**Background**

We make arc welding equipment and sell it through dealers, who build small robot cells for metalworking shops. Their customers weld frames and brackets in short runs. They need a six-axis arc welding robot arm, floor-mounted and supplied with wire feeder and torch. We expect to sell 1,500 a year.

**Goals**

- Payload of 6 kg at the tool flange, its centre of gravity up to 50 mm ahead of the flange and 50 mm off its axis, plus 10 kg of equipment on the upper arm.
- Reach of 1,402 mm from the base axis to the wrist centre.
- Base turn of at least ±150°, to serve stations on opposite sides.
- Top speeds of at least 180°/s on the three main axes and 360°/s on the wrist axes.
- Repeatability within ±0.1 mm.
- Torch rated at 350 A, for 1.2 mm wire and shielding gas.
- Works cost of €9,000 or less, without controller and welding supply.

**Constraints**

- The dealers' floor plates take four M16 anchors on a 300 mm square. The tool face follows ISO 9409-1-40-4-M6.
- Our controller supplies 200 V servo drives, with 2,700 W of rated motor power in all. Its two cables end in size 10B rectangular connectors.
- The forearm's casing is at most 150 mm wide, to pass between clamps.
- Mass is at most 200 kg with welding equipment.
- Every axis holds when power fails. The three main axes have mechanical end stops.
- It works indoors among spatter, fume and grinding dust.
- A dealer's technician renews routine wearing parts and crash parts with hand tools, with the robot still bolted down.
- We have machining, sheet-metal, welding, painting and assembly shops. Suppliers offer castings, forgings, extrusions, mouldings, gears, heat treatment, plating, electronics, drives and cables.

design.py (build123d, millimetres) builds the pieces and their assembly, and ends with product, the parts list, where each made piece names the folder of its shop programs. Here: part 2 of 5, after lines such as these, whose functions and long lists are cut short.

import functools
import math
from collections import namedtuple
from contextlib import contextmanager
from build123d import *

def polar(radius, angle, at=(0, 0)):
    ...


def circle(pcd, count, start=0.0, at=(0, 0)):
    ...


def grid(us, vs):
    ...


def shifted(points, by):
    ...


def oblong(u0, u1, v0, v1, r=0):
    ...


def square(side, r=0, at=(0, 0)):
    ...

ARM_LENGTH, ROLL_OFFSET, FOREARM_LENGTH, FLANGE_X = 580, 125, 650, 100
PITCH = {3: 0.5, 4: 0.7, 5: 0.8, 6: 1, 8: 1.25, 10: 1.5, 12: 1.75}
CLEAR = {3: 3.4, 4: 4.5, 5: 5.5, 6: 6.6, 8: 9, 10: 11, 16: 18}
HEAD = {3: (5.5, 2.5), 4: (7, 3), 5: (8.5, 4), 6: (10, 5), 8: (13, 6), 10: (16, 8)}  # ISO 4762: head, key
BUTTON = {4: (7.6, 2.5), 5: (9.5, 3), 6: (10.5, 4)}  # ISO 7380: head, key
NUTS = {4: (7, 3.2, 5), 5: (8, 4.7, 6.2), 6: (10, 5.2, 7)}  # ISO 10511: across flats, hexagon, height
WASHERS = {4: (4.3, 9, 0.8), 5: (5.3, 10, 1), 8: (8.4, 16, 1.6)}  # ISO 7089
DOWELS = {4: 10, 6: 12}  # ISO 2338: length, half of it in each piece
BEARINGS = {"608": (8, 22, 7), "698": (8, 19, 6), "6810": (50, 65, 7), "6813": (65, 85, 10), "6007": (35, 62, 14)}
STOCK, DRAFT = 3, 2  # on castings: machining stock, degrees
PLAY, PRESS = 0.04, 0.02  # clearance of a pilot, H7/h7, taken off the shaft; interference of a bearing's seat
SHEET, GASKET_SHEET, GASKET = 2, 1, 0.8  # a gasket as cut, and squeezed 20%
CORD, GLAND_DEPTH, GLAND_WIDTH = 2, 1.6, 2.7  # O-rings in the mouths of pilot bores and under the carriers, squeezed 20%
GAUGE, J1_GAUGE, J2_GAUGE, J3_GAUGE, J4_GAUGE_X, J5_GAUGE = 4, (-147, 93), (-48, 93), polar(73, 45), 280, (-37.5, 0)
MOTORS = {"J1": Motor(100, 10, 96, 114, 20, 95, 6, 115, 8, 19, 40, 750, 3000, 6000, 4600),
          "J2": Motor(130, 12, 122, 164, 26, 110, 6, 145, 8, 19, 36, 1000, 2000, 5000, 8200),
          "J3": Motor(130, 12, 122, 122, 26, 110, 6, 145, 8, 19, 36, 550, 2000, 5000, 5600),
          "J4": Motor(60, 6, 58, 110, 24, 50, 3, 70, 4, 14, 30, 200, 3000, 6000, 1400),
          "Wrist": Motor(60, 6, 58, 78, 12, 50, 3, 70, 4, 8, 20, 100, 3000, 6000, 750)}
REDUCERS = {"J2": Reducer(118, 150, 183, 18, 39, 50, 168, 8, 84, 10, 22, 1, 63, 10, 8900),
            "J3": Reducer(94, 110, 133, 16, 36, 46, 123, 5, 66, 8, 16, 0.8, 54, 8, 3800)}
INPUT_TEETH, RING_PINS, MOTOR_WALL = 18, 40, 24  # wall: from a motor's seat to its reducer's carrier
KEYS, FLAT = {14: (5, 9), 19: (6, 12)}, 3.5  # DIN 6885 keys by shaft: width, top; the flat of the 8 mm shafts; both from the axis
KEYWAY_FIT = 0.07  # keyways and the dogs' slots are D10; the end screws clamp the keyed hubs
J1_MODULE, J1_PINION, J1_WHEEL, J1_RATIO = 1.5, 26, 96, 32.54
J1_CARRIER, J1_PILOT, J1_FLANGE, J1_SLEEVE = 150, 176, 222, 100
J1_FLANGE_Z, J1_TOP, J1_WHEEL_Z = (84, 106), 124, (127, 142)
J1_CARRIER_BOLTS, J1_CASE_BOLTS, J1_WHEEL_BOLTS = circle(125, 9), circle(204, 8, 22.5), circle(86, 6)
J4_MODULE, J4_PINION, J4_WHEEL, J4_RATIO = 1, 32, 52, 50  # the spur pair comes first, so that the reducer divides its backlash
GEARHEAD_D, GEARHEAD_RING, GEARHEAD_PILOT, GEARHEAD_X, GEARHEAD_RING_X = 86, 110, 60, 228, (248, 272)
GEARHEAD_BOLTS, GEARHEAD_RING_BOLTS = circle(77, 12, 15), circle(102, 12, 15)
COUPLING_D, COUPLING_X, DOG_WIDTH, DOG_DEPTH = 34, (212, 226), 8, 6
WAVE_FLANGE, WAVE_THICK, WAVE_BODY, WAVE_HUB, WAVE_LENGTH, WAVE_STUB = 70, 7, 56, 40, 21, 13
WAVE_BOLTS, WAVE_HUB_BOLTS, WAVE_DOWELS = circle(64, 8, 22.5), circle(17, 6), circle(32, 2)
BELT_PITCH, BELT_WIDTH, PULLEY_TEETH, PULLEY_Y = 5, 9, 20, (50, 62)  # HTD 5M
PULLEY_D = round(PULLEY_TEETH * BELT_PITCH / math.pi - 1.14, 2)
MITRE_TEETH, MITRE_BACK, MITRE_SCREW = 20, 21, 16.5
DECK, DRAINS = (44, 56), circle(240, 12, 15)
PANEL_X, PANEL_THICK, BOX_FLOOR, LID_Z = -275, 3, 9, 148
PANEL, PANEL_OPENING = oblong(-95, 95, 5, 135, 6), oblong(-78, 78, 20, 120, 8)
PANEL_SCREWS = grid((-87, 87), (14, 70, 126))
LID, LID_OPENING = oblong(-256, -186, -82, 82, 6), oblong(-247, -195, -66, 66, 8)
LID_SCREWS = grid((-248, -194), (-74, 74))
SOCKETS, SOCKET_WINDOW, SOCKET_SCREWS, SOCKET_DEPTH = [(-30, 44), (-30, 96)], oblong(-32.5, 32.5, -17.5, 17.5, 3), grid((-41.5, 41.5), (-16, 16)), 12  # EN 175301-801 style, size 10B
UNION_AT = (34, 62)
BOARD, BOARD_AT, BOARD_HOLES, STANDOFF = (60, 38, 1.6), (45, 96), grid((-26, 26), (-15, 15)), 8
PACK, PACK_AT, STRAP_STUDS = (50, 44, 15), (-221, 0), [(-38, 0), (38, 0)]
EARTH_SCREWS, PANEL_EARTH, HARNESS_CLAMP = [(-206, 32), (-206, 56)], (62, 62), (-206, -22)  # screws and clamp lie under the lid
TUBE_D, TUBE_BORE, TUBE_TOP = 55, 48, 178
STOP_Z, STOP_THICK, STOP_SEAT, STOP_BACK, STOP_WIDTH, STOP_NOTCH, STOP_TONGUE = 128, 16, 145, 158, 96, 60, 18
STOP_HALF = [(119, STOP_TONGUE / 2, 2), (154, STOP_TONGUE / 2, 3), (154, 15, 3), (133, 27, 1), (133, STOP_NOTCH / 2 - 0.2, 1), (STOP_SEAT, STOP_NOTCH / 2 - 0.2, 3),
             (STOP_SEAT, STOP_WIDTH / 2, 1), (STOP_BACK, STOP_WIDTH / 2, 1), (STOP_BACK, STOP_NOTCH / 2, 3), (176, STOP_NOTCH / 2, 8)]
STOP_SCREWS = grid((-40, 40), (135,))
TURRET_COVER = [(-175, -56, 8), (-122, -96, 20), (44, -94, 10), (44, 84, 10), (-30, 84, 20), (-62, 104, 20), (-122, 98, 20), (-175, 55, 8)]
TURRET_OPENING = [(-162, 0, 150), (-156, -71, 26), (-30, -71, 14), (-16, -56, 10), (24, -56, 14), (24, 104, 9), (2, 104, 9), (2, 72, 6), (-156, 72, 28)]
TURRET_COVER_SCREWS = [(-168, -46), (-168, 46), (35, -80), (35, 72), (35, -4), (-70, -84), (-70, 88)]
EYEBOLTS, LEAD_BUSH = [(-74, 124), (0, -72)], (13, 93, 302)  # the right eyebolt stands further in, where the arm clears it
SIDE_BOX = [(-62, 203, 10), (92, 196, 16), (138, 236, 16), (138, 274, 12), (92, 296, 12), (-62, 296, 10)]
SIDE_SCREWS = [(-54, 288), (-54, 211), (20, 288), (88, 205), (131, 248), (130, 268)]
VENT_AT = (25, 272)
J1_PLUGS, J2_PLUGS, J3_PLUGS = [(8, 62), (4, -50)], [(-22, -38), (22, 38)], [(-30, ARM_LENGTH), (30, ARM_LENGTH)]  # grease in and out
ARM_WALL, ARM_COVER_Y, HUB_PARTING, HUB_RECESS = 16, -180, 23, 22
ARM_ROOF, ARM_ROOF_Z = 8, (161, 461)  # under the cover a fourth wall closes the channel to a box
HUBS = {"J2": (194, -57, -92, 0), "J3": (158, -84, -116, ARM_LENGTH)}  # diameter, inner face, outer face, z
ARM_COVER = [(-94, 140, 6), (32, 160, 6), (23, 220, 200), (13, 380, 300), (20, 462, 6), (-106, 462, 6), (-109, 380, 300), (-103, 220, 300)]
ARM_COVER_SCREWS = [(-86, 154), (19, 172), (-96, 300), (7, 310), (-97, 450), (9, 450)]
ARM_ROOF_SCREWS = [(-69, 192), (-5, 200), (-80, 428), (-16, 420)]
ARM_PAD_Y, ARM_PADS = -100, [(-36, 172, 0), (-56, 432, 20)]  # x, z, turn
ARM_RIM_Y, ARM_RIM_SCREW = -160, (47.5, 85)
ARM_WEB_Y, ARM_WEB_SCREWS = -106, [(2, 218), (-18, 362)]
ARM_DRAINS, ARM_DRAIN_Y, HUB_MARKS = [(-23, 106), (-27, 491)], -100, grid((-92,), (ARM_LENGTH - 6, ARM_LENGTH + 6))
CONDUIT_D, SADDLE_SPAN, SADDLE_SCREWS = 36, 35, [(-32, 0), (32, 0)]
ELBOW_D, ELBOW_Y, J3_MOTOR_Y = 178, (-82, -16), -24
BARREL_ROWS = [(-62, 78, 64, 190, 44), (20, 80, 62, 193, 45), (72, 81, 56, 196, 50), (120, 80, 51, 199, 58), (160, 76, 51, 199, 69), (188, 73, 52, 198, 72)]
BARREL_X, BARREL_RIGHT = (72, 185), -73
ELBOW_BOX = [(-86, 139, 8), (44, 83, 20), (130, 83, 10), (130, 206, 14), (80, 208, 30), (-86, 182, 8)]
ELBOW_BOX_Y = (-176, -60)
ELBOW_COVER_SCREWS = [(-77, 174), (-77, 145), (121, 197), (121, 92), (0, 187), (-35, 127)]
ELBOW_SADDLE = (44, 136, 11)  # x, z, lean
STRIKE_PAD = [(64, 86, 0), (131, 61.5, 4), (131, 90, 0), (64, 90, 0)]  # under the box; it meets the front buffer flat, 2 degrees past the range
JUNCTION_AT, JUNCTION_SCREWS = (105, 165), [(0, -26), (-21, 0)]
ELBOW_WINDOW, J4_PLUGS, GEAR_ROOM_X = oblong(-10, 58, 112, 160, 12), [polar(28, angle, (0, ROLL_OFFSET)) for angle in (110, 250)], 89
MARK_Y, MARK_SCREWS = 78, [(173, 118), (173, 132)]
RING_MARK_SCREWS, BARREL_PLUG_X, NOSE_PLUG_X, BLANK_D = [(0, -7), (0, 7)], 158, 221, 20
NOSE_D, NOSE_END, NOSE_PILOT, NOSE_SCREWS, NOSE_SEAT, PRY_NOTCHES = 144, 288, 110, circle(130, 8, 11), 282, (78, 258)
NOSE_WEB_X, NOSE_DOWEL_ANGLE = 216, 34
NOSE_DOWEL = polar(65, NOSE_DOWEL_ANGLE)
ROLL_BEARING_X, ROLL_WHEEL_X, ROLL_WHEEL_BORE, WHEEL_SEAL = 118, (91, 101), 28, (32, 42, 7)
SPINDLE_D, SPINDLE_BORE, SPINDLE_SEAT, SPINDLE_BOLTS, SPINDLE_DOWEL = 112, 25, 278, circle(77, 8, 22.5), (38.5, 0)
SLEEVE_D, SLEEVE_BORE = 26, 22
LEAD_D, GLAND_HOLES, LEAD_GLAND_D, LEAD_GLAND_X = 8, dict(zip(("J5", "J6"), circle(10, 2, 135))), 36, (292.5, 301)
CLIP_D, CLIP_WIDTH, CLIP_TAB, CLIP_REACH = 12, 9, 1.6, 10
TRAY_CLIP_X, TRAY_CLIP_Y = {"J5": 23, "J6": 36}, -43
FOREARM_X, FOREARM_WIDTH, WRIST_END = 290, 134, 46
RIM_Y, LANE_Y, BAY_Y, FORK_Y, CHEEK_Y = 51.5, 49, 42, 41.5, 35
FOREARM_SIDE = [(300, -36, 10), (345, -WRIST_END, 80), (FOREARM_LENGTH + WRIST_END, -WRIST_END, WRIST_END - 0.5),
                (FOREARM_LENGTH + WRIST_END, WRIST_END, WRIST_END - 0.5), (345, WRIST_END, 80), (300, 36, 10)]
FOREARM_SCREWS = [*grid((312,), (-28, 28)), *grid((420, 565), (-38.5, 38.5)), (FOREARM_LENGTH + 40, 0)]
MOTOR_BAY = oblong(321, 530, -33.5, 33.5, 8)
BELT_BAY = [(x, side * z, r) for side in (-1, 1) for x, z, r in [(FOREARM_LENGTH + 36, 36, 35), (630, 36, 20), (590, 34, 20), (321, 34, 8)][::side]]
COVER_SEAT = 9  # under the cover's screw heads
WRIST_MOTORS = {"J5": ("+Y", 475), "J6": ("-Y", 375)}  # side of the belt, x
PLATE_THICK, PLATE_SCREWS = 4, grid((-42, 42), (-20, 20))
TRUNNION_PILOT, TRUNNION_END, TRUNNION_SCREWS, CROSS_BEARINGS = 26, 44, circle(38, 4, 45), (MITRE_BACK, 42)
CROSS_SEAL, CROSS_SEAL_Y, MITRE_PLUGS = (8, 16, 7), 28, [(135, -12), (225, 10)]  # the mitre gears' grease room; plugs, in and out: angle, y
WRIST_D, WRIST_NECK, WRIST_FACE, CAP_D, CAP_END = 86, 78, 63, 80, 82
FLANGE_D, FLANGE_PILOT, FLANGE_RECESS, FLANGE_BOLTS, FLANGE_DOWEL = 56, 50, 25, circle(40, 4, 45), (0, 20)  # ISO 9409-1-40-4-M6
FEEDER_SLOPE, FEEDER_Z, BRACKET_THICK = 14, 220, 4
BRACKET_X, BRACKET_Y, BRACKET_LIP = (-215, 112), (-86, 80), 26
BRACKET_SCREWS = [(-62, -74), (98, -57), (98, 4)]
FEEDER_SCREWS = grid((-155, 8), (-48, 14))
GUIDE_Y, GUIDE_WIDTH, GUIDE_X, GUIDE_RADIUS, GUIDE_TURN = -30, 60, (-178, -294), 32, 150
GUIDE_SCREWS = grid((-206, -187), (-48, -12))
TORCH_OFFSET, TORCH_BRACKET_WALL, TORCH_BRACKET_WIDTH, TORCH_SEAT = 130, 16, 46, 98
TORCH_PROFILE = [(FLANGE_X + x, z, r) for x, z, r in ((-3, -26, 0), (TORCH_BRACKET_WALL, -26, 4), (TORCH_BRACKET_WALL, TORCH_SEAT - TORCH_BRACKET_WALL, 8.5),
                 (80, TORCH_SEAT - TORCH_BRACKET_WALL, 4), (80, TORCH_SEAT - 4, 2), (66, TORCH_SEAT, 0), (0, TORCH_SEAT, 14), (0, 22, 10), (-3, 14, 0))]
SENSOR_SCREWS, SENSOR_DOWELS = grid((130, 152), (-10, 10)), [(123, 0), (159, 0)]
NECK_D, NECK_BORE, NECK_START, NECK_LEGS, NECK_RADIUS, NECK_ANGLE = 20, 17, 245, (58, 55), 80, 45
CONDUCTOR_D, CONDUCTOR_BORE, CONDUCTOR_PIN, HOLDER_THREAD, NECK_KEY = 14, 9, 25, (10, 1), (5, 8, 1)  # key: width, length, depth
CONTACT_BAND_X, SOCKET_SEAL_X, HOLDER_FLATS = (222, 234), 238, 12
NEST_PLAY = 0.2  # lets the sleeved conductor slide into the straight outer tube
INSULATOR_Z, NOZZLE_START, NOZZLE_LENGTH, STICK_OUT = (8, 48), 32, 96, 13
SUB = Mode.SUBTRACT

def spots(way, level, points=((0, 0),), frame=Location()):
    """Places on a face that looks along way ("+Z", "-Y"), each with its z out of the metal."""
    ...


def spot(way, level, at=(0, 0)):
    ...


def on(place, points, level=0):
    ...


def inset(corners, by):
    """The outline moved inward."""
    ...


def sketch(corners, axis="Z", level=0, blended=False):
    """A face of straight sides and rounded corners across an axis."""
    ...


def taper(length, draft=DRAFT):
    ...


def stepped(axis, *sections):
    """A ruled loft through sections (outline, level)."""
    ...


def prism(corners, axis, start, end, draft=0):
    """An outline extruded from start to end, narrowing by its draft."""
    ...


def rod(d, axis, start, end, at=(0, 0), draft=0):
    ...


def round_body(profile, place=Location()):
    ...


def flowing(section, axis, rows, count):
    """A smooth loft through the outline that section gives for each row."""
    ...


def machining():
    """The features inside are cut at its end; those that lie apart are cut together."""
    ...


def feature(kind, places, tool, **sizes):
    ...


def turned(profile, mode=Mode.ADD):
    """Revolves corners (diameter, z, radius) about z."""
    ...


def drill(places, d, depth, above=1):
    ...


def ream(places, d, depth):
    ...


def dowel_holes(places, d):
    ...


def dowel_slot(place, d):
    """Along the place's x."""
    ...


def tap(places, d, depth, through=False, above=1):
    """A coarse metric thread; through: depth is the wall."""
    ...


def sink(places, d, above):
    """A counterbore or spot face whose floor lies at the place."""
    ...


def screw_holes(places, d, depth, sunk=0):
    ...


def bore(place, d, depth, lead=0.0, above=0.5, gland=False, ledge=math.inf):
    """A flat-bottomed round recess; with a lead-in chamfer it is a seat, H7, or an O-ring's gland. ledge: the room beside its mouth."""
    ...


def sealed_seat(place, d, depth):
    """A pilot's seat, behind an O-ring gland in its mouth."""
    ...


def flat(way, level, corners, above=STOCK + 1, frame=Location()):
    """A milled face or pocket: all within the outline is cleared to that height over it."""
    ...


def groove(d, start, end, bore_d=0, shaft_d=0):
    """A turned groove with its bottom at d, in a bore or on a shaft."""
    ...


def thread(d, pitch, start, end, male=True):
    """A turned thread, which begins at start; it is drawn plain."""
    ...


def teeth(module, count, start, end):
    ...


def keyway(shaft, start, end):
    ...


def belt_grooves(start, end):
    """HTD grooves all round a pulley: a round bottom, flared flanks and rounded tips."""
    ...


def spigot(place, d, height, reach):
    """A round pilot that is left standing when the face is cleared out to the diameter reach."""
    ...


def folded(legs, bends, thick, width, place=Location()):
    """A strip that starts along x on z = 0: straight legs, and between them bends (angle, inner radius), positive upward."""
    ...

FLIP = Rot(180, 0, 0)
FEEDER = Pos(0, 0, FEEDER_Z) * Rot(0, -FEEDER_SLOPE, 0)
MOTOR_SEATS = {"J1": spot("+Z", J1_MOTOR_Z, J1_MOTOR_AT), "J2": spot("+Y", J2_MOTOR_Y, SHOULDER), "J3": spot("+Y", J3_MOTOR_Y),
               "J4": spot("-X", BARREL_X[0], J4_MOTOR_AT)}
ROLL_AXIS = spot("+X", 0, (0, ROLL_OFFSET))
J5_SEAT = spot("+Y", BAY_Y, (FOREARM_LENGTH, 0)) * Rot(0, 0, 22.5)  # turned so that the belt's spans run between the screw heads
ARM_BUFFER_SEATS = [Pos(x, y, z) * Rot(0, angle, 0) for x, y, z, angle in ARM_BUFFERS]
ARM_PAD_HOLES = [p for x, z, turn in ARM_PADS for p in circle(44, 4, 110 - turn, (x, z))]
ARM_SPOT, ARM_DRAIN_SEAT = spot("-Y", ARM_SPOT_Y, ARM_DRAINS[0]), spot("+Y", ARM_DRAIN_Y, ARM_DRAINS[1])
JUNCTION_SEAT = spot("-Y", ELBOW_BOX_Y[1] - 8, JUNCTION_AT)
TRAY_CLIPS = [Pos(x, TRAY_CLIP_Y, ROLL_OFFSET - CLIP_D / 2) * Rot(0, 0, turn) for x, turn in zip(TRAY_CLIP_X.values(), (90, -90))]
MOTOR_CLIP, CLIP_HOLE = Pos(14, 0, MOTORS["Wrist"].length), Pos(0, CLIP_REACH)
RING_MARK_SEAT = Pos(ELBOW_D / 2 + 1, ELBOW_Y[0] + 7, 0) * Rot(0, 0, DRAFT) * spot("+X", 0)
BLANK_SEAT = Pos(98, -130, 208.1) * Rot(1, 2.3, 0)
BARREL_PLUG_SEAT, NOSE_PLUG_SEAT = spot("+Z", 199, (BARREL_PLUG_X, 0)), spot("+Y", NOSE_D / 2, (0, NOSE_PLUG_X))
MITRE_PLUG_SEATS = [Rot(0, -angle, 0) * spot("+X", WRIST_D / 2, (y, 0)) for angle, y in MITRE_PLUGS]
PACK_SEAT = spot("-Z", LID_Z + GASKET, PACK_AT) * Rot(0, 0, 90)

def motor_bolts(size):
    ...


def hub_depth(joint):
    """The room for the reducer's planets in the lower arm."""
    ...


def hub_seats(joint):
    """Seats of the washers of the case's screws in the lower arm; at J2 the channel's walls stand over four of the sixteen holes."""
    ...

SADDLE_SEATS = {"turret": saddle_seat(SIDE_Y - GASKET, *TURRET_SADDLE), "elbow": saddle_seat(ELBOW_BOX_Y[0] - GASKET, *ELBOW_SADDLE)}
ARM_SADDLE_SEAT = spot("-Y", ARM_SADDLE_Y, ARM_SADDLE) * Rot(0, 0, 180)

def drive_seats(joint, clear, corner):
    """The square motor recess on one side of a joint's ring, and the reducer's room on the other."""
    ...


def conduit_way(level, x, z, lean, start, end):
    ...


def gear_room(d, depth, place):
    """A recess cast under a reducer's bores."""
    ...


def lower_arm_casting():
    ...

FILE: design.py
def make_lower_arm():
    with BuildPart() as part:
        add(lower_arm_casting())
        with machining():
            flat("-Y", ARM_COVER_Y, oblong(-150, 80, 90, 520, 32))
            tap(spots("-Y", ARM_COVER_Y, ARM_COVER_SCREWS), 5, 12)
            tap(spots("-Y", ARM_COVER_Y, ARM_ROOF_SCREWS), 5, ARM_ROOF, through=True)
            tap(on(ARM_SADDLE_SEAT, SADDLE_SCREWS), 5, 11)
            sink(spot("-Y", ARM_RIM_Y, ARM_RIM_SCREW), WASHERS[8][1] + 0.5, 9)
            tap(spot("-Y", ARM_RIM_Y, ARM_RIM_SCREW), 5, 8)
            for (joint, (d, inner, outer, z)), plugs in zip(HUBS.items(), (J2_PLUGS, J3_PLUGS)):
                unit, face = REDUCERS[joint], spot("+Y", inner, (0, z))
                depth = hub_depth(joint)
                flat("+Y", inner, square(d + 30, d / 2 + 15, (0, z)))
                sealed_seat(face, unit.pilot, depth)
                sink(face * Pos(0, 0, -depth - 5.5), 14, 6)  # clears the input gear's screw
                sink(hub_seats(joint), WASHERS[unit.screw][1] + 0.5, 44)
                screw_holes([seat * Pos(0, 0, -depth - 3) * FLIP for seat in hub_seats(joint)], unit.screw, depth + 3)
                dowel_slot(face * Pos(unit.pcd / 2, 0), 6)
                tap(spots("-Y", outer, plugs), 8, inner - outer - depth + 3, through=True)
            drill(spots("+Y", ARM_PAD_Y, ARM_PAD_HOLES), 5, 32, above=3)
            tap(spots("+Y", ARM_PAD_Y, ARM_PAD_HOLES), 6, 12, above=3)
            tap(spots("+Y", ARM_WEB_Y, ARM_WEB_SCREWS), 6, 16, through=True)
            tap(ARM_BUFFER_SEATS, 8, 14)
            ream(spot("+Y", HUBS["J2"][1], J2_GAUGE), GAUGE, 10)
            ream(spots("+Y", HUBS["J3"][1], shifted([J3_GAUGE], (0, ARM_LENGTH))), GAUGE, 33)
            tap(spots("+X", HUBS["J3"][0] / 2, HUB_MARKS), 4, 6)
            drill([ARM_SPOT, ARM_DRAIN_SEAT], 6, 33, above=3)
    return part.part


def barrel_section(left, lower, upper, radius):
    return oblong(BARREL_RIGHT, left, lower, upper, radius)


def motor_tray():
    return prism(oblong(-52, 75, 78, 230, 30), "X", -50, BARREL_X[0] - 2)


@functools.cache
def elbow_skin():
    with BuildPart() as part:
        add(flowing(barrel_section, "X", BARREL_ROWS, 9))
        rear = BARREL_X[0] - 2
        add(prism([(-70, 77, 0), (-20, 78, 30), (rear, 112, 10), (rear, 176, 30), (rear + 36, 220, 0), (-70, 220, 0)], "Y", -100, 100), mode=SUB)  # leaves a tray under the J4 motor
        add(round_body([(0, 0), (ELBOW_D, 0), (ELBOW_D - 4, ELBOW_Y[1] - ELBOW_Y[0], 4), (0, ELBOW_Y[1] - ELBOW_Y[0])], spot("+Y", ELBOW_Y[0]) * Rot(0, 0, 90)))
        add(prism([(70, -42, 2), (102, 42, 45), (168, 58, 3), (168, 90, 3), (20, 90, 3)], "Y", ELBOW_Y[0] + 22, ELBOW_Y[1] - 5, DRAFT))  # throat
        add(prism(inset(ELBOW_BOX, -2), "Y", ELBOW_BOX_Y[1], ELBOW_BOX_Y[0] - STOCK, 1))
        add(prism([(-66, 50, 3), (90, 40, 3), (90, 120, 3), (-76, 146, 3)], "Y", ELBOW_Y[0] + 2, ELBOW_BOX_Y[1] - 2))  # web from ring to box
        add(motor_tray(), mode=SUB)
        add(prism(oblong(5, 54, TRAY_CLIP_Y - 7.5, TRAY_CLIP_Y + 7.5, 5), "Z", 76, ROLL_OFFSET - CLIP_D / 2, DRAFT))  # post for the leads' clips
        add(FEEDER * prism(oblong(83, 113, -71, 30, 8), "Z", -92, -1, DRAFT))
        add(FEEDER * rod(24, "Z", -26, -1, BRACKET_SCREWS[0], DRAFT))
        add(prism(oblong(88, 152, 104, 158, 8), "Y", 62, 83, 12))  # label pad
        add(prism(oblong(165, 181, 108, 142, 3), "Y", 66, MARK_Y + 2, DRAFT))  # zero mark
        add(prism(oblong(118, 146, 80, 98, 5), "Y", 58, 78, 6))  # small label pad
        add(RING_MARK_SEAT * prism(oblong(-6.5, 6.5, -14, 14, 2), "Z", -5, 0))
        add(prism(STRIKE_PAD, "Y", ELBOW_BOX_Y[1] + 4, -137, 1))
    return part.part


@functools.cache
def elbow_rooms():
    """The cable box, and the roll barrel's bore."""
    with BuildPart() as box:
        add(prism(inset(ELBOW_BOX, 6), "Y", ELBOW_BOX_Y[1] - 8, ELBOW_BOX_Y[0] - 20))
        add([rod(17, "Y", -210, -50, p) for p in ELBOW_COVER_SCREWS], mode=SUB)
        add(conduit_way(ELBOW_BOX_Y[0], *ELBOW_SADDLE, -70, -25))
        add(prism(ELBOW_WINDOW, "Y", -80, ELBOW_BOX_Y[1] + 12))
    return box.part, round_body([(0, 92), (49, 92, 4), (53, 138, 4), (100, 138, 6), (104, 200), (0, 200)], ROLL_AXIS)


def elbow_recess():
    return gear_room(REDUCERS["J3"].pilot + 4, 27, spot("-Y", ELBOW_Y[0]))


def make_elbow_housing():
    axis, seat, motor = (0, ROLL_OFFSET), MOTOR_SEATS["J4"], MOTORS["J4"]
    with BuildPart() as part:
        add(elbow_skin())
        add([*elbow_rooms(), elbow_recess()], mode=SUB)
        with machining():
            flat("-Y", ELBOW_BOX_Y[0], inset(ELBOW_BOX, -20))
            tap(spots("-Y", ELBOW_BOX_Y[0], ELBOW_COVER_SCREWS), 5, 12)
            tap(on(JUNCTION_SEAT, JUNCTION_SCREWS), 4, 8)
            tap([seat * CLIP_HOLE for seat in TRAY_CLIPS], 4, 8)
            drive_seats("J3", 100, 10)
            ream(spot("-Y", ELBOW_Y[0], J3_GAUGE), GAUGE, 10)
            tap(on(RING_MARK_SEAT, RING_MARK_SCREWS), 5, 8)
            drill(BLANK_SEAT, BLANK_D, 9)
            flat("+X", BARREL_X[1], square(180, 90, axis))
            bore(spot("+X", BARREL_X[1], axis), NOSE_PILOT, 7, lead=0.5)
            tap(on(ROLL_AXIS, NOSE_SCREWS, BARREL_X[1]), 5, 15)
            dowel_holes(on(ROLL_AXIS, [NOSE_DOWEL], BARREL_X[1]), 4)
            tap(BARREL_PLUG_SEAT, 8, 24, through=True)
            bore(spot("+X", 138, axis), BEARINGS["6007"][1] - PRESS, 138 - ROLL_BEARING_X, lead=0.5)
            bore(spot("+X", ROLL_BEARING_X, axis), J4_MODULE * (J4_WHEEL + 2) + 3, ROLL_BEARING_X - GEAR_ROOM_X)
            bore(spot("+X", GEAR_ROOM_X, axis), *WHEEL_SEAL[1:], lead=0.5)
            flat("+Z", 0, square(63, 8), 12, seat)
            bore(seat, motor.pilot, motor.pilot_length + GLAND_DEPTH, lead=0.3)  # the pilot squeezes an O-ring on its floor
            bore(seat * Pos(0, 0, -motor.pilot_length - GLAND_DEPTH), J4_MODULE * (J4_PINION + 2) + 2, 33)
            tap(on(seat, motor_bolts("J4")), 4, 10)
            bore(spot("-X", BARREL_X[0] - 2, axis), SLEEVE_D + 1, 13, above=4)
            tap(spots("-X", BARREL_X[0] - 2, J4_PLUGS), 8, GEAR_ROOM_X - BARREL_X[0] + 2, through=True)
            flat("+Z", -BRACKET_THICK, oblong(-95, 135, -105, 60, 25), frame=FEEDER)
            tap(on(FEEDER, BRACKET_SCREWS, -BRACKET_THICK), 8, 15)
            flat("+Y", MARK_Y, oblong(158, 195, 98, 152, 10))
            tap(spots("+Y", MARK_Y, MARK_SCREWS), 5, 8)
    return part.part


def both_sides(corners, reach, draft=DRAFT):
    """An outline drawn off to both sides of the parting at y = 0."""
    narrow = inset(corners, taper(reach, draft))
    return stepped("Y", (narrow, -reach), (corners, 0), (narrow, reach))


def fork_gap():
    """The room in which the wrist swings; a rounded nose juts into its back."""
    gap = prism([(518, -62, 0), (720, -62, 0), (720, 62, 0), (518, 62, 0), (575, 0, 26)], "Y", -FORK_Y, FORK_Y)
    return gap.cut(*(rod(2 * WRIST_END - 4, "Y", side * CHEEK_Y, side * 50, (FOREARM_LENGTH, 0)) for side in (1, -1)))


@functools.cache
def forearm_skin():
    with BuildPart() as part:
        add(both_sides(inset(FOREARM_SIDE, -taper(RIM_Y, 1.5)), RIM_Y + 2, 1.5))
        add(round_body([(0, FOREARM_X - 5.5), (100, FOREARM_X - 1.5), (100, 304, 20), (76, 350), (0, 350)], spot("+X", 0)))
        for side in (1, -1):
            add(prism(inset(MOTOR_BAY, 1), "Y", side * (RIM_Y + 3), side * (BAY_Y + 2), 3), mode=SUB)
            add(prism(oblong(500, FOREARM_LENGTH + 30, -30, 30, 29), "Y", side * (RIM_Y + 3), side * LANE_Y, 10), mode=SUB)
    return part.part


@functools.cache
def forearm_room():
    with BuildPart() as part:
        add(prism([(312, -28, 8), (348, -40, 40), (528, -40, 8), (565, 0, 18), (528, 40, 8), (348, 40, 40), (312, 28, 8)], "Y", -CHEEK_Y - 1, CHEEK_Y + 1))
        add([prism(oblong(x - 34, x + 34, -31.5, 31.5, 6), "Y", -75, 75) for _, x in WRIST_MOTORS.values()])
        add([prism(oblong(x - 51, x - 20, -26, 26, 6), "Y", 0, side * 75) for (_, x), side in zip(WRIST_MOTORS.values(), (-1, 1))])  # the leads' ways to the motors' plugs
        add(rod(26, "X", FOREARM_X - 25, 320))
    return part.part


def make_forearm():
    centre = (FOREARM_LENGTH, 0)
    with BuildPart() as part:
        add(forearm_skin())
        add([forearm_room(), fork_gap()], mode=SUB)
        with machining():
            for (way, x), side in zip(WRIST_MOTORS.values(), (1, -1)):
                flat(way, side * RIM_Y, inset(FOREARM_SIDE, -20), 2 * STOCK)
                flat(way, side * BAY_Y, MOTOR_BAY, RIM_Y - BAY_Y + 0.5)
                bore(spot(way, side * RIM_Y, centre), WAVE_FLANGE + 2, RIM_Y - BAY_Y)
                tap(spots(way, side * RIM_Y, FOREARM_SCREWS), 4, RIM_Y - FORK_Y, through=True)
                tap(on(spot(way, side * BAY_Y, (x, 0)), PLATE_SCREWS), 4, 6, through=True)
            bore(spot("+Y", BAY_Y, centre), WAVE_BODY, BAY_Y - CHEEK_Y + 1, lead=0.3)
            tap(on(J5_SEAT, WAVE_BOLTS), 3, BAY_Y - CHEEK_Y, through=True)
            bore(spot("-Y", -BAY_Y, centre), BEARINGS["6810"][1], BAY_Y - CHEEK_Y + 1, lead=0.5)
            sink(spots("-Y", -BAY_Y, shifted([J5_GAUGE], centre)), 8, RIM_Y - BAY_Y)
            ream(spots("-Y", -BAY_Y, shifted([J5_GAUGE], centre)), GAUGE, BAY_Y - CHEEK_Y + 1)
            flat("-X", FOREARM_X, oblong(-65, 65, -130, 65, 64), 6)
            bore(spot("-X", FOREARM_X), 50, 4, lead=0.5)
            bore(spot("-X", FOREARM_X + 4), LEAD_GLAND_D, LEAD_GLAND_X[1] - FOREARM_X - 4, lead=0.5, gland=True)
            bore(spot("-X", LEAD_GLAND_X[1]), 30, 13)
            tap(spots("-X", FOREARM_X, SPINDLE_BOLTS), 5, 15)
            dowel_holes(spot("-X", FOREARM_X, SPINDLE_DOWEL), 4)
    return part.part


@functools.cache
def forearm_cover_casting():
    """Lies on z = 0, its crown up."""
    height = FOREARM_WIDTH / 2 - RIM_Y - GASKET
    crown = [(x + 14 * (x < 320), y + math.copysign(14 * 10 / 45, y) * (x < 320), r) for x, y, r in inset(FOREARM_SIDE, 7.5)]
    with BuildPart() as part:
        add(stepped("Z", (inset(FOREARM_SIDE, -0.1), -1.5), (inset(FOREARM_SIDE, 0.3), 7), (crown, height)))
        hollow = oblong(318, FOREARM_LENGTH + 33, -31.5, 31.5, 30.5)
        add(stepped("Z", (inset(hollow, -0.3), -2), (hollow, 7), (inset(hollow, 3), height - 3.5)), mode=SUB)
    return part.part


def make_forearm_cover():
    with BuildPart() as part:
        add(forearm_cover_casting())
        with machining():
            flat("-Z", 0, inset(FOREARM_SIDE, -20), 2)
            screw_holes(spots("+Z", COVER_SEAT, FOREARM_SCREWS), 4, COVER_SEAT, sunk=7)
    return part.part


def wrist_bore():
    return round_body([(0, 16), (16, 16, 3), (18, 32, 1), (44, 32, 4), (47, 58, 2), (64, 58, 3), (66, WRIST_FACE + 5), (66, 100), (0, 100)], spot("+X", 0))


@functools.cache
def wrist_casting():
    half = CHEEK_Y + 1
    with BuildPart() as part:
        add(round_body([(0, -half), (WRIST_D - 2, -half), (WRIST_D + 1, 0), (WRIST_D - 2, half), (0, half)], spot("+Y", 0) * Rot(0, 0, 180)))
        add(round_body([(0, 0), (64, 0), (66, 46), (WRIST_NECK, 49, 2), (WRIST_NECK, WRIST_FACE + 1.5), (0, WRIST_FACE + 4.5)], spot("+X", 0)))
        add(rod(TRUNNION_PILOT - 3, "Y", -half - 1, 12, draft=DRAFT), mode=SUB)
        add(rod(52, "Y", half + 1, 26, draft=5), mode=SUB)
        add([rod(15, "Y", -half - 1, 14, polar(29.5, angle), DRAFT) for angle in (72, 108, 162, 198, 252, 288)], mode=SUB)  # lightening holes
        add(wrist_bore(), mode=SUB)
    return part.part


def make_wrist_body():
    half, hub = CHEEK_Y - 1, BAY_Y - WAVE_LENGTH
    with BuildPart() as part:
        add(wrist_casting())
        with machining():
            flat("+Y", half, oblong(-130, 46, -46, 46, 45.5))
            bore(spot("+Y", half), WAVE_BODY + 2, half - hub - 2)
            bore(spot("+Y", hub + 2), WAVE_HUB, 2, lead=0.3)
            dowel_holes(spots("+Y", hub, WAVE_DOWELS), 4)
            flat("-Y", -half, oblong(-130, 46, -46, 46, 45.5), 9)
            sealed_seat(spot("-Y", -half), TRUNNION_PILOT, half + hub - 5)
            tap(MITRE_PLUG_SEATS, 6, 8)
            drill(MITRE_PLUG_SEATS, 4, (WRIST_D - TRUNNION_PILOT) / 2 + 1)
            tap(spots("-Y", -half, TRUNNION_SCREWS), 4, 9)
            ream(spot("-Y", -half, J5_GAUGE), GAUGE, 8)
            screw_holes(spots("-Y", hub - 5, WAVE_HUB_BOLTS), 4, 5)
            flat("+X", WRIST_FACE - 0.5, square(110, 55))
            bore(spot("+X", WRIST_FACE - 0.5), WAVE_FLANGE, WAVE_THICK - 0.5, lead=0.5)
            bore(spot("+X", 32), BEARINGS["608"][1], 26, lead=0.5)
            tap(spots("+X", WRIST_FACE - WAVE_THICK, WAVE_BOLTS), 3, 6)
    return part.part


# ---- Turned pieces and gears

def make_centre_tube():
    d, z = TUBE_D - PLAY, DECK[0]
    with BuildPart() as part:
        turned([(TUBE_BORE + 4, z - 4), (58, z - 4), (59, z - 3.5), (59, z), (TUBE_D + 0.08, z), (TUBE_D + 0.08, DECK[1] - 2), (d, DECK[1] - 1), (d, TUBE_TOP - 2), (d - 1.5, TUBE_TOP), (TUBE_BORE + 2, TUBE_TOP),
                (TUBE_BORE, TUBE_TOP - 1), (TUBE_BORE, z - 2)])
    return part.part

def make_centre_wheel():
    (low, high), tip, hub, inside = J1_WHEEL_Z, J1_MODULE * (J1_WHEEL + 2), BEARINGS["6813"][0], TUBE_D + 3
    with BuildPart() as part, machining():
        turned([(inside, low + 2), (J1_SLEEVE, low + 2), (J1_SLEEVE, low + 0.5), (J1_SLEEVE + 1, low), (tip, low), (tip, high), (70, high), (70, high + 4),
                (hub, high + 4), (hub, high + 12.5), (hub - 1, high + 13), (inside, high + 13)])
        screw_holes(spots("+Z", high - 6, J1_WHEEL_BOLTS), 5, high - low - 8, sunk=7)
        teeth(J1_MODULE, J1_WHEEL, low, high)
    return part.part


def pinion(module, count, face, length, shaft, hub):
    """Keyed, and held against the shaft's shoulder by a washer on its end."""
    with BuildPart() as part, machining():
        tip = module * (count + 2)
        turned([(shaft, 0), (tip, 0), (tip, face), (hub, face), (hub, length - 0.5), (hub - 1, length), (shaft + 1, length), (shaft, length - 0.5)])
        keyway(shaft, 0, length)
        teeth(module, count, 0, face)
    return part.part


def make_j1_pinion():
    return pinion(J1_MODULE, J1_PINION, 16, 33, 19, 34)


def make_j4_pinion():
    return pinion(J4_MODULE, J4_PINION, 13, 26, MOTORS["J4"].shaft, 26)


def input_gear(joint):
    """Sits on the motor's shaft against its shoulder; z runs from the motor's seat into the reducer."""
    motor, unit = MOTORS[joint], REDUCERS[joint]
    start, floor, end = motor.pilot_length + 2, motor.shaft_length + 4, input_gear_end(joint)
    neck, tip = unit.module * (INPUT_TEETH - 3), unit.module * (INPUT_TEETH + 2)
    with BuildPart() as part, machining():
        turned([(motor.shaft + 1, start), (29, start), (30, start + 0.5), (30, floor + 4), (neck, floor + 10), (neck, end - unit.face - 3), (tip, end - unit.face - 3), (tip, end),
                (CLEAR[5], end), (CLEAR[5], floor), (motor.shaft, floor), (motor.shaft, start + 0.5)])
        groove(25, floor - 4, floor, bore_d=motor.shaft)  # the broach's run-out
        keyway(motor.shaft, start, floor - 2)
        teeth(unit.module, INPUT_TEETH, end - unit.face - 3, end)
    return part.part


def input_gear_end(joint):
    return MOTOR_WALL + REDUCERS[joint].length + REDUCERS[joint].face + 3


def make_j2_input_gear():
    return input_gear("J2")


def make_j3_input_gear():
    return input_gear("J3")


def make_roll_nose():
    """Carries the J4 reducer on its web."""
    start, pilot, mouth, half = BARREL_X[1], NOSE_PILOT - PLAY, SPINDLE_D + 1, (NOSE_SEAT - BARREL_X[1]) / 2
    with BuildPart() as part, machining():
        turned([(100, start - 6), (pilot - 1, start - 6), (pilot, start - 5.5), (pilot, start), (NOSE_D - 1, start), (NOSE_D, start + 0.5), (NOSE_D, NOSE_END, 4),
                (mouth + 1, NOSE_END), (mouth, NOSE_END - 0.5), (mouth, GEARHEAD_X + 4), (GEARHEAD_D + 1, GEARHEAD_X + 4), (GEARHEAD_D, GEARHEAD_X + 3.5), (GEARHEAD_D, GEARHEAD_X),
                (64, GEARHEAD_X), (64, NOSE_WEB_X), (100, NOSE_WEB_X)])
        screw_holes(spots("+Z", NOSE_SEAT, NOSE_SCREWS), 5, half, sunk=NOSE_END - NOSE_SEAT + 1)
        screw_holes(spots("-Z", start, NOSE_SCREWS), 5, half)
        screw_holes(spots("-Z", NOSE_WEB_X, GEARHEAD_BOLTS), 4, GEARHEAD_X - NOSE_WEB_X)
        dowel_slot(spot("-Z", start, NOSE_DOWEL) * Rot(0, 0, -NOSE_DOWEL_ANGLE), 4)
        for angle in PRY_NOTCHES:
            flat("-Z", start + 4, oblong(NOSE_D / 2 - 7, NOSE_D / 2 + 14, -8, 8, 5), 5, Rot(0, 0, angle))
        tap(NOSE_PLUG_SEAT, 8, 10)
        drill(NOSE_PLUG_SEAT, 5, 41)  # grease way to the coupling
        ream(spot("-Y", -NOSE_D / 2, (0, J4_GAUGE_X)), GAUGE, (NOSE_D - mouth) / 2 + 1)
    return part.part


def make_spindle():
    """Joins the J4 reducer's output ring to the forearm."""
    start = GEARHEAD_RING_X[1]
    with BuildPart() as part, machining():
        turned([(SPINDLE_BORE + 1, start + 4), (GEARHEAD_PILOT, start + 4), (GEARHEAD_PILOT, start + 0.5), (GEARHEAD_PILOT + 1, start), (SPINDLE_D - 1, start), (SPINDLE_D, start + 0.5),
                (SPINDLE_D, FOREARM_X - 1), (SPINDLE_D - 2, FOREARM_X), (50 - PLAY, FOREARM_X), (50 - PLAY, FOREARM_X + 3), (49, FOREARM_X + 3.5), (SPINDLE_BORE + 3, FOREARM_X + 3.5),
                (SPINDLE_BORE, FOREARM_X + 2), (SPINDLE_BORE, start + 4.5)])
        screw_holes(spots("-Z", SPINDLE_SEAT, SPINDLE_BOLTS), 5, FOREARM_X - SPINDLE_SEAT, sunk=SPINDLE_SEAT - start + 1)
        tap(spots("-Z", start, GEARHEAD_RING_BOLTS), 4, 8)
        dowel_holes(spot("+Z", FOREARM_X, SPINDLE_DOWEL), 4)
        ream(spot("-Y", -SPINDLE_D / 2, (0, J4_GAUGE_X)), GAUGE, 8)
    return part.part


def make_roll_wheel():
    """A hollow gear shaft: its tail runs in the lip seal, and two slots in its nose take the dogs of the J4 reducer's input hub."""
    (low, high), tip, end = ROLL_WHEEL_X, J4_MODULE * (J4_WHEEL + 2), COUPLING_X[1]
    (land, _, lip), (journal, _, width), nose = WHEEL_SEAL, BEARINGS["6007"], COUPLING_D - PLAY
    start, seat, seat_end, slot = GEAR_ROOM_X - lip + 1, journal + PRESS / 2, ROLL_BEARING_X + width, DOG_WIDTH + KEYWAY_FIT
    with BuildPart() as part, machining():
        turned([(ROLL_WHEEL_BORE, start), (land - 1.5, start), (land, start + 1.5), (land, low), (tip, low), (tip, high), (41, high), (41, ROLL_BEARING_X), (seat, ROLL_BEARING_X),
                (seat, seat_end), (journal - 0.5, seat_end + 2), (journal - 0.5, COUPLING_X[0] - 3), (nose, COUPLING_X[0] - 1), (nose, end - 0.5), (nose - 1, end), (ROLL_WHEEL_BORE, end)])
        flat("+Z", end - DOG_DEPTH, oblong(-26, 26, -slot / 2, slot / 2, 3), DOG_DEPTH + 1)
        teeth(J4_MODULE, J4_WHEEL, low, high)
    return part.part


def make_cable_sleeve():
    """Turns with the forearm, and keeps the wrist leads off the fast roll wheel."""
    start, shoulder, end, seat = BARREL_X[0] + 1, GEARHEAD_RING_X[1] + 4, FOREARM_X + 2, SPINDLE_BORE + 0.07
    with BuildPart() as part:
        turned([(SLEEVE_BORE + 1.5, start), (SLEEVE_D - 1, start), (SLEEVE_D, start + 1), (SLEEVE_D, shoulder), (seat, shoulder), (seat, end - 1), (seat - 0.6, end),
                (SLEEVE_BORE + 1, end), (SLEEVE_BORE, end - 2), (SLEEVE_BORE, start + 2)])
    return part.part


def make_pulley():
    """One flange each: the two pulleys of a belt face opposite ways."""
    d, width = PULLEY_D, PULLEY_Y[1] - PULLEY_Y[0]
    with BuildPart() as part, machining():
        turned([(8.6, 0), (d + 5, 0), (d + 5, 1.2), (d, 1.2), (d, width), (8.6, width), (8, width - 0.3), (8, 0.3)])
        belt_grooves(1.2, width)
        tap(spot("+X", d / 2, (0, width / 2)), 4, d / 2 - 3.4, through=True)
    return part.part


def make_trunnion():
    """Carries the wrist in the right cheek, and the J6 cross shaft in a bearing at each end, with a lip seal between them; z runs out from the wrist centre."""
    (_, outside, width), journal, pilot, (start, outer) = BEARINGS["698"], BEARINGS["6810"][0] + PRESS / 2, TRUNNION_PILOT - PLAY, CROSS_BEARINGS
    seat, end, (_, jacket, lip) = outside - PRESS / 2, outer + width, CROSS_SEAL
    with BuildPart() as part, machining():
        turned([(outside + 0.6, start), (pilot - 1, start), (pilot, start + 0.5), (pilot, CHEEK_Y - 1), (journal - 1, CHEEK_Y - 1), (journal, CHEEK_Y - 0.5), (journal, BAY_Y),
                (journal + 4, BAY_Y), (journal + 4, TRUNNION_END), (27, TRUNNION_END), (27, end - 0.5), (26, end), (outside + 0.6, end), (seat, end - 0.3), (seat, outer),
                (jacket - 2, outer), (jacket - 2, CROSS_SEAL_Y + lip), (jacket, CROSS_SEAL_Y + lip), (jacket, start + width + 0.4), (jacket + 0.8, start + width), (seat, start + width), (seat, start + 0.3)])
        screw_holes(spots("+Z", TRUNNION_END, TRUNNION_SCREWS), 4, TRUNNION_END - CHEEK_Y + 1)
    return part.part


def shaft_flat(start, end):
    flat("+X", FLAT, oblong(-12, 12, start, end, 3), 1)


def make_cross_shaft():
    d, collar = 8 - PLAY / 2, CROSS_BEARINGS[1] + BEARINGS["698"][2]
    with BuildPart() as part, machining():
        turned([(0, 10), (7, 10), (d, 10.5), (d, collar), (11, collar), (11, PULLEY_Y[0]), (d, PULLEY_Y[0]), (d, PULLEY_Y[1] - 0.5), (7, PULLEY_Y[1]), (0, PULLEY_Y[1])])
        shaft_flat(13, 20)
        shaft_flat(PULLEY_Y[0] + 2, PULLEY_Y[1] - 2)
    return part.part


def make_twist_shaft():
    """From the mitre gear to the J6 reducer's input stub."""
    d, collar, end = 8 - PLAY / 2, MITRE_BACK + BEARINGS["608"][2], WRIST_FACE - WAVE_THICK - 1
    with BuildPart() as part, machining():
        turned([(0, 10), (7, 10), (d, 10.5), (d, collar), (11, collar), (11, collar + 2), (17, collar + 5), (17, end), (8.6, end), (8, end - 0.3), (8, end - 14), (0, end - 14)])
        shaft_flat(13, 20)
        tap(spot("+X", 8.5, (0, end - 6)), 4, 5.1, through=True)
    return part.part


def gauge_slot(radius, start, end):
    flat("-Y", -radius, oblong(-GAUGE / 2, GAUGE / 2, start, end, GAUGE / 2), 5)


def make_wrist_cap():
    with BuildPart() as part, machining():
        turned([(WAVE_BODY + 1, WRIST_FACE), (CAP_D - 1, WRIST_FACE), (CAP_D, WRIST_FACE + 0.5), (CAP_D, WRIST_FACE + 10), (CAP_D - 3, WRIST_FACE + 12), (75, WRIST_FACE + 12),
                (75, CAP_END - 2), (73, CAP_END - 1), (WAVE_BODY, CAP_END - 1), (WAVE_BODY, WRIST_FACE + 0.5)])
        screw_holes(spots("+Z", WRIST_FACE + 13, WAVE_BOLTS), 3, 13, sunk=6)
        gauge_slot(CAP_D / 2 - 4.5, WRIST_FACE + 8, CAP_END + 5)
    return part.part


def make_tool_flange():
    hub = WRIST_FACE + WAVE_LENGTH
    with BuildPart() as part, machining():
        turned([(0, hub), (WAVE_HUB, hub), (WAVE_HUB, CAP_END + 0.3), (WAVE_HUB + 0.6, CAP_END), (FLANGE_D - 1, CAP_END), (FLANGE_D, CAP_END + 0.5), (FLANGE_D, FLANGE_X - 6.5),
                (FLANGE_D - 1, FLANGE_X - 6), (FLANGE_PILOT, FLANGE_X - 6), (FLANGE_PILOT, FLANGE_X - 0.5), (FLANGE_PILOT - 1, FLANGE_X),
                (FLANGE_RECESS + 1, FLANGE_X), (FLANGE_RECESS, FLANGE_X - 0.5), (FLANGE_RECESS, hub + 6), (0, hub + 6)])
        screw_holes(spots("+Z", hub + 6, WAVE_HUB_BOLTS), 4, 6)
        tap(spots("+Z", FLANGE_X, FLANGE_BOLTS), 6, 11)
        ream(spot("+Z", FLANGE_X, FLANGE_DOWEL), 6, 8)
        dowel_holes(spots("-Z", hub, WAVE_DOWELS), 4)
        gauge_slot(FLANGE_D / 2 - 3, CAP_END - 6, CAP_END + 9)
    return part.part


# ---- Torch

def make_torch_bracket():
    front, under = FLANGE_X + TORCH_BRACKET_WALL, TORCH_SEAT - TORCH_BRACKET_WALL
    with BuildPart() as part, machining():
        extrude(sketch(TORCH_PROFILE, "Y"), TORCH_BRACKET_WIDTH / 2, both=True)
        spigot(spot("-X", FLANGE_X), FLANGE_RECESS - PLAY, 3, 76)
        screw_holes(spots("-X", FLANGE_X, FLANGE_BOLTS), 6, front - FLANGE_X)
        ream(spot("-X", FLANGE_X, FLANGE_DOWEL), 6, 9)
        screw_holes(spots("+Z", TORCH_SEAT, SENSOR_SCREWS), 5, TORCH_SEAT - under)
        dowel_holes(spot("+Z", TORCH_SEAT, SENSOR_DOWELS[0]), 4)
        dowel_slot(spot("+Z", TORCH_SEAT, SENSOR_DOWELS[1]), 4)
    return part.part


NECK_END = Pos(NECK_LEGS[0], 0, -NECK_RADIUS) * Rot(0, NECK_ANGLE, 0) * Pos(NECK_LEGS[1], 0, NECK_RADIUS) * Rot(0, 90, 0)


def neck_tube(outside, inside, start=0):
    """One of the neck's three tubes, which lie one inside the other."""
    bend, straight = Vector(NECK_LEGS[0], 0, 0), (NECK_END * Pos(0, 0, -NECK_LEGS[1])).position
    path = Wire([Edge.make_line((start, 0, 0), bend), Edge.make_tangent_arc(bend, (1, 0, 0), straight), Edge.make_line(straight, NECK_END.position)])
    outer, inner = (Wire.make_circle(d / 2, Plane.YZ.offset(start)) for d in (outside, inside))
    return Solid.sweep(Face(outer, [inner]), path)


def make_torch_neck():
    """The outer tube, which carries no current; its keyway, which doesn't break through the wall, takes the collar's key."""
    width, length, depth = NECK_KEY
    with BuildPart() as part, machining():
        add(neck_tube(NECK_D, NECK_BORE))
        flat("+Y", NECK_D / 2 - depth, oblong(-8, length, -width / 2, width / 2, 2), depth + 0.5)
    return part.part


def make_neck_sleeve():
    with BuildPart() as part:
        add(neck_tube(NECK_BORE - NEST_PLAY, CONDUCTOR_D))
    return part.part


def make_neck_conductor():
    """Carries current, gas and wire; its bare end plugs into the shock sensor's socket."""
    d, pitch = HOLDER_THREAD
    with BuildPart() as part, machining():
        add(neck_tube(CONDUCTOR_D, CONDUCTOR_BORE, -CONDUCTOR_PIN))
        chamfer(part.faces().sort_by(Axis.X)[0].outer_wire().edges(), 0.5)
        feature("thread", NECK_END, rod(d, "Z", -16, 1), d=d, pitch=pitch, start=0, end=-16)
    return part.part


def two_flats(across, start, end):
    for way, level in (("+X", across / 2), ("-X", -across / 2)):
        flat(way, level, oblong(-12, 12, start, end, 3), 2)


def make_tip_holder():
    (d, pitch), collar = HOLDER_THREAD, INSULATOR_Z[1]
    with BuildPart() as part, machining():
        turned([(5, -13), (d - 1.5, -13), (d, -12.25), (d, 0), (CONDUCTOR_D, 0), (CONDUCTOR_D, collar), (16, collar), (16, collar + 3), (12, collar + 3), (12, 73), (10, 74), (5, 74)])
        groove(d - 1.5, -3, 0, shaft_d=d)
        thread(d, pitch, -13, -3)
        tap(spot("+Z", 74), 6, 9)
        drill(spots("+X", 6, [(0, 54), (0, 59)]), 3, 12)  # gas outlets
        two_flats(HOLDER_FLATS, -2, 20)  # key the insulator
        two_flats(10, 63, 71)  # for a spanner
    return part.part


def make_insulator():
    """The mineral core of the bought nozzle insulator; the flats in its bore sit on the tip holder's."""
    (start, end), inside, half = INSULATOR_Z, CONDUCTOR_D + 0.1, HOLDER_FLATS / 2 + 0.05
    with BuildPart() as part:
        turned([(inside, start), (21, start), (21, start + 12), (17, start + 12), (17, end), (inside, end)])
        add([prism(oblong(side * half, side * 8, -5, 5), "Z", start, start + 11) for side in (1, -1)])
    return part.part


def make_insulator_shell():
    """Its brass shell, which has the nozzle's thread."""
    start, end = INSULATOR_Z[0], INSULATOR_Z[1] - 3
    with BuildPart() as part:
        turned([(21, start), (24, start), (24, NOZZLE_START), (20, NOZZLE_START), (20, end - 1), (18.5, end), (17, end), (17, start + 12), (21, start + 12)])
        thread(20, 1.5, end, NOZZLE_START)
    return part.part


def make_nozzle():
    relief = NOZZLE_START + 14
    with BuildPart() as part, machining():
        turned([(20, NOZZLE_START), (24, NOZZLE_START), (24, 62), (19, NOZZLE_LENGTH), (16, NOZZLE_LENGTH), (16, 86), (18.5, 74), (18.5, relief + 4), (20, relief + 4)])
        groove(20.4, relief, relief + 4, bore_d=18.5)
        groove(23.4, 52, 53, shaft_d=24)
        thread(20, 1.5, NOZZLE_START, relief, male=False)
    return part.part


def make_contact_tip():
    with BuildPart() as part, machining():
        turned([(2.5, 66), (4.6, 66), (6, 66.7), (6, 74), (9, 74), (9, 88), (5.5, 97), (1.4, 97), (1.4, 86.2), (2.5, 86)])
        groove(4.6, 72, 74, shaft_d=6)
        thread(6, PITCH[6], 66, 72)
        two_flats(7, 76, 84)  # for the tip key
    return part.part


# ---- Sheet pieces: each lies on z = 0

def plate(outline, thick, holes, windows=()):
    """A flat blank; holes: (diameter, points)."""
    with BuildSketch() as blank:
        add(sketch(outline))
        for window in windows:
            add(sketch(window), mode=SUB)
        for d, points in holes:
            with Locations(*points):
                Circle(d / 2, mode=SUB)
    feature("blank", Location(), None, face=blank.face(), thick=thick, outline=outline, holes=holes, windows=windows)
    extrude(blank.sketch, thick, dir=(0, 0, 1))


def saddle_holes(link):
    return [(p.position.X, p.position.Z) for p in on(SADDLE_SEATS[link], SADDLE_SCREWS)]


def make_connector_panel():
    with BuildPart() as part, machining():
        windows = [[(u + at[0], v + at[1], r) for u, v, r in SOCKET_WINDOW] for at in SOCKETS]
        plate(PANEL, PANEL_THICK, [(CLEAR[5], PANEL_SCREWS), (CLEAR[6], [UNION_AT]), (5, [PANEL_EARTH])], windows)
        tap(spots("+Z", PANEL_THICK, [p for at in SOCKETS for p in shifted(SOCKET_SCREWS, at)]), 4, PANEL_THICK, through=True)
        tap(spots("+Z", PANEL_THICK, shifted(BOARD_HOLES, BOARD_AT)), 3, PANEL_THICK, through=True)
    return part.part


def make_panel_gasket():
    with BuildPart() as part:
        plate(PANEL, GASKET_SHEET, [(CLEAR[5], PANEL_SCREWS)], [PANEL_OPENING])
    return part.part


def make_battery_lid():
    with BuildPart() as part:
        plate(LID, SHEET, [(CLEAR[4], LID_SCREWS), (4, [(p.position.X, p.position.Y) for p in on(PACK_SEAT, STRAP_STUDS)])])
    return part.part


def make_lid_gasket():
    with BuildPart() as part:
        plate(LID, GASKET_SHEET, [(CLEAR[4], LID_SCREWS)], [LID_OPENING])
    return part.part


def make_stop_plate():
    """Its shoulders pass the blow to the sides of the base's notch; the reliefs beside the tongue let it bend."""
    with BuildPart() as part, machining():
        plate(STOP_HALF + [(x, -y, r) for x, y, r in reversed(STOP_HALF)], STOP_THICK, [])
        screw_holes(spots("+X", STOP_BACK, shifted(STOP_SCREWS, (0, -STOP_Z))), 8, STOP_BACK - STOP_SEAT)
    return part.part


def make_turret_cover():
    with BuildPart() as part:
        plate(TURRET_COVER, SHEET, [(CLEAR[5], TURRET_COVER_SCREWS), (CLEAR[10], EYEBOLTS[1:])])
    return part.part


def make_side_cover():
    with BuildPart() as part:
        plate(SIDE_BOX, SHEET, [(CLEAR[5], [*SIDE_SCREWS, *saddle_holes("turret"), VENT_AT])])
    return part.part


def make_arm_cover():
    with BuildPart() as part:
        plate(ARM_COVER, SHEET, [(CLEAR[5], ARM_COVER_SCREWS + ARM_ROOF_SCREWS)])
    return part.part


def make_elbow_cover():
    with BuildPart() as part:
        plate(ELBOW_BOX, SHEET, [(CLEAR[5], ELBOW_COVER_SCREWS + saddle_holes("elbow"))])
    return part.part


def conduit_gap(link, start, end):
    """Where the conduit breaks a cover's gasket."""
    return [(p.position.X, p.position.Z, 0) for p in on(SADDLE_SEATS[link], [(-28, -start), (28, -start), (28, -end), (-28, -end)])]


def make_turret_gasket():
    """Runs over the lead bush in its slot; its large hole takes the ring under the eyebolt."""
    with BuildPart() as part:
        plate(TURRET_COVER, GASKET_SHEET, [(CLEAR[5], TURRET_COVER_SCREWS), (26, EYEBOLTS[1:])], [TURRET_OPENING[:5] + [(24, 72, 6), TURRET_OPENING[-1]]])
    return part.part


def make_side_gasket():
    with BuildPart() as part:
        plate(SIDE_BOX, GASKET_SHEET, [(CLEAR[5], SIDE_SCREWS)], [inset(SIDE_BOX, 14), conduit_gap("turret", 20, 90)])
    return part.part


def make_elbow_gasket():
    with BuildPart() as part:
        plate(ELBOW_BOX, GASKET_SHEET, [(CLEAR[5], ELBOW_COVER_SCREWS)], [inset(ELBOW_BOX, 14), conduit_gap("elbow", -70, -20)])
    return part.part


def make_forearm_gasket():
    with BuildPart() as part:
        plate(FOREARM_SIDE, GASKET_SHEET, [(CLEAR[4], FOREARM_SCREWS)], [BELT_BAY])
    return part.part


def make_motor_plate():
    """Its slots tension the belt."""
    slots = [oblong(u - 4.25, u + 4.25, v - 2.25, v + 2.25, 2.25) for u, v in PLATE_SCREWS]
    with BuildPart() as part, machining():
        plate(oblong(-52, 52, -32, 32, 6), PLATE_THICK, [(MOTORS["Wrist"].pilot + 0.3, [(0, 0)])], slots)
        tap(spots("+Z", PLATE_THICK, motor_bolts("Wrist")), 4, PLATE_THICK, through=True)
    return part.part


def hat(span, height, ear, width):
    """A strap over something span wide and height high, with an ear on each side."""
    rise = height - 3 * SHEET
    folded([ear, rise, span - 2 * SHEET, rise, ear], [(a, SHEET) for a in (90, -90, -90, 90)], SHEET, width, Pos(-span / 2 - 2 * SHEET - ear, 0, 0))


def make_saddle():
    with BuildPart() as part, machining():
        hat(SADDLE_SPAN, SADDLE_SPAN, 18, 16)
        screw_holes(spots("-Z", 0, SADDLE_SCREWS), 5, SHEET)
    return part.part


def make_battery_strap():
    with BuildPart() as part, machining():
        hat(PACK[0] + 1, PACK[2] + 2, 15, 20)
        screw_holes(spots("-Z", 0, STRAP_STUDS), 4, SHEET)
    return part.part


def make_feeder_bracket():
    t, (rear, front), (right, left) = BRACKET_THICK, BRACKET_X, BRACKET_Y
    with BuildPart() as part, machining():
        folded([left - right - 2 * t, BRACKET_LIP - 2 * t], [(-90, t)], t, front - rear, Pos((rear + front) / 2, right, -t) * Rot(0, 0, 90))
        screw_holes(spots("+Z", 0, BRACKET_SCREWS), 8, t)
        screw_holes(spots("+Z", 0, FEEDER_SCREWS), 6, t)
        screw_holes(spots("+Z", 0, GUIDE_SCREWS), 5, t)
    return part.part


def make_conduit_guide():
    """The wire conduit lies over its curled end."""
    t = BRACKET_THICK
    with BuildPart() as part, machining():
        folded([GUIDE_X[0] - GUIDE_X[1], 8], [(-GUIDE_TURN, GUIDE_RADIUS)], t, GUIDE_WIDTH, Pos(GUIDE_X[0], GUIDE_Y, 0) * Rot(0, 0, 180))
        screw_holes(spots("+Z", t, GUIDE_SCREWS), 5, t)
        drill(spots("+Z", t, grid((-248, -282), (GUIDE_Y - 18, GUIDE_Y + 18))), 8, t)  # for cable ties
    return part.part


def make_battery_board():
    with BuildPart() as part:
        plate(oblong(-BOARD[0] / 2, BOARD[0] / 2, -BOARD[1] / 2, BOARD[1] / 2), BOARD[2], [(3.2, BOARD_HOLES)])
    return part.part


# ---- Standard parts

def hexagon(across):
    return [(*p, 0) for p in circle(across / math.cos(math.pi / 6), 6)]


@functools.cache
def make_screw(d, length):
    head, key = HEAD[d]
    with BuildPart() as part:
        turned([(0, -length), (d - 0.8, -length), (d, 0.4 - length), (d, 0), (head, 0), (head, 0.9 * d), (0.9 * head, d), (0, d)])
        extrude(sketch(hexagon(key), "Z", d), 0.55 * d, dir=(0, 0, -1), mode=SUB)
    return part.part


@functools.cache
def make_button_screw(d, length):
    (head, key), height = BUTTON[d], 0.55 * d
    with BuildPart() as part:
        turned([(0, -length), (d - 1, -length), (d, 0.5 - length), (d, 0), (head, 0), (head, 0.15 * height), (0.9 * head, 0.4 * height), (1.2 * key, height), (0, height)])
        extrude(sketch(hexagon(key), "Z", height), 0.6 * height, dir=(0, 0, -1), mode=SUB)
    return part.part


@functools.cache
def make_set_screw(d, length):
    with BuildPart() as part:
        turned([(0, -length), (d - 0.9, -length), (d, 0.45 - length), (d, 0), (0, 0)])
        extrude(sketch(hexagon(d / 2)), 0.4 * length, dir=(0, 0, -1), mode=SUB)
    return part.part


def make_nut(d):
    across, body, height = NUTS[d]
    with BuildPart() as part:
        extrude(sketch(hexagon(across)), height, dir=(0, 0, 1))
        turned([(d, 0), (across, 0), (1.2 * across, 0.08 * across), (1.2 * across, body - 0.08 * across), (across, body), (0.94 * across, body), (0.8 * across, height), (d, height)],
               Mode.INTERSECT)
    return part.part


def make_ring(inside, outside, width):
    with BuildPart() as part:
        turned([(inside, 0), (outside, 0), (outside, width), (inside, width)])
    return part.part


def make_bearing_ring(name, outer):
    inside, outside, width = BEARINGS[name]
    split = inside + 0.32 * (outside - inside)
    play, rim = (0.04, outside) if outer else (0, inside)
    with BuildPart() as part:
        turned([(rim, 0), (split + 10 * play, 0), (split + 10 * play, width), (rim, width)])
        with Locations((0, 0, width / 2)):  # the row of balls
            Torus(split / 2 + 0.06 * (outside - inside), 0.14 * (outside - inside) + play, mode=SUB if outer else Mode.ADD)
    return part.part


def make_dowel(d):
    length = DOWELS[d]
    with BuildPart() as part:
        turned([(0, 0), (0.8 * d, 0), (d, 0.1 * d), (d, length - 0.1 * d), (0.8 * d, length), (0, length)])
    return part.part


def make_lip_seal(inside, outside, width):
    """Lip and rubber jacket are drawn free: they press on shaft and bore."""
    wall = min(4, 0.4 * (outside - inside))
    with BuildPart() as part:
        turned([(outside + 0.3, 0), (outside + 0.3, width), (inside + 2, width), (inside - 0.8, 2), (inside + wall - 1, 1), (inside + wall + 1, width - 2),
                (outside - wall, width - 2), (outside - wall, 0)])
    return part.part


def make_o_ring(pilot):
    with BuildPart() as part:
        Torus((pilot + CORD) / 2, CORD / 2)
    return part.part


def make_blanking_plug():
    with BuildPart() as part:
        turned([(0, 2), (26, 2), (28, 0), (BLANK_D + 0.4, 0), (BLANK_D + 0.4, -6), (BLANK_D - 1, -8), (15, -8), (15, 0), (0, 0)])
    return part.part


def make_terminal_boot():
    """Grips the terminal screw's head; the welding cable's lug enters at the side."""
    with BuildPart() as part:
        turned([(18, 0), (22, 0), (21, 14, 4), (0, 14), (0, 11), (12.5, 11), (12.5, 5), (18, 4)])
        add(prism(oblong(-8, 8, -12, 0), "Z", 0, 3.5), mode=SUB)
    return part.part
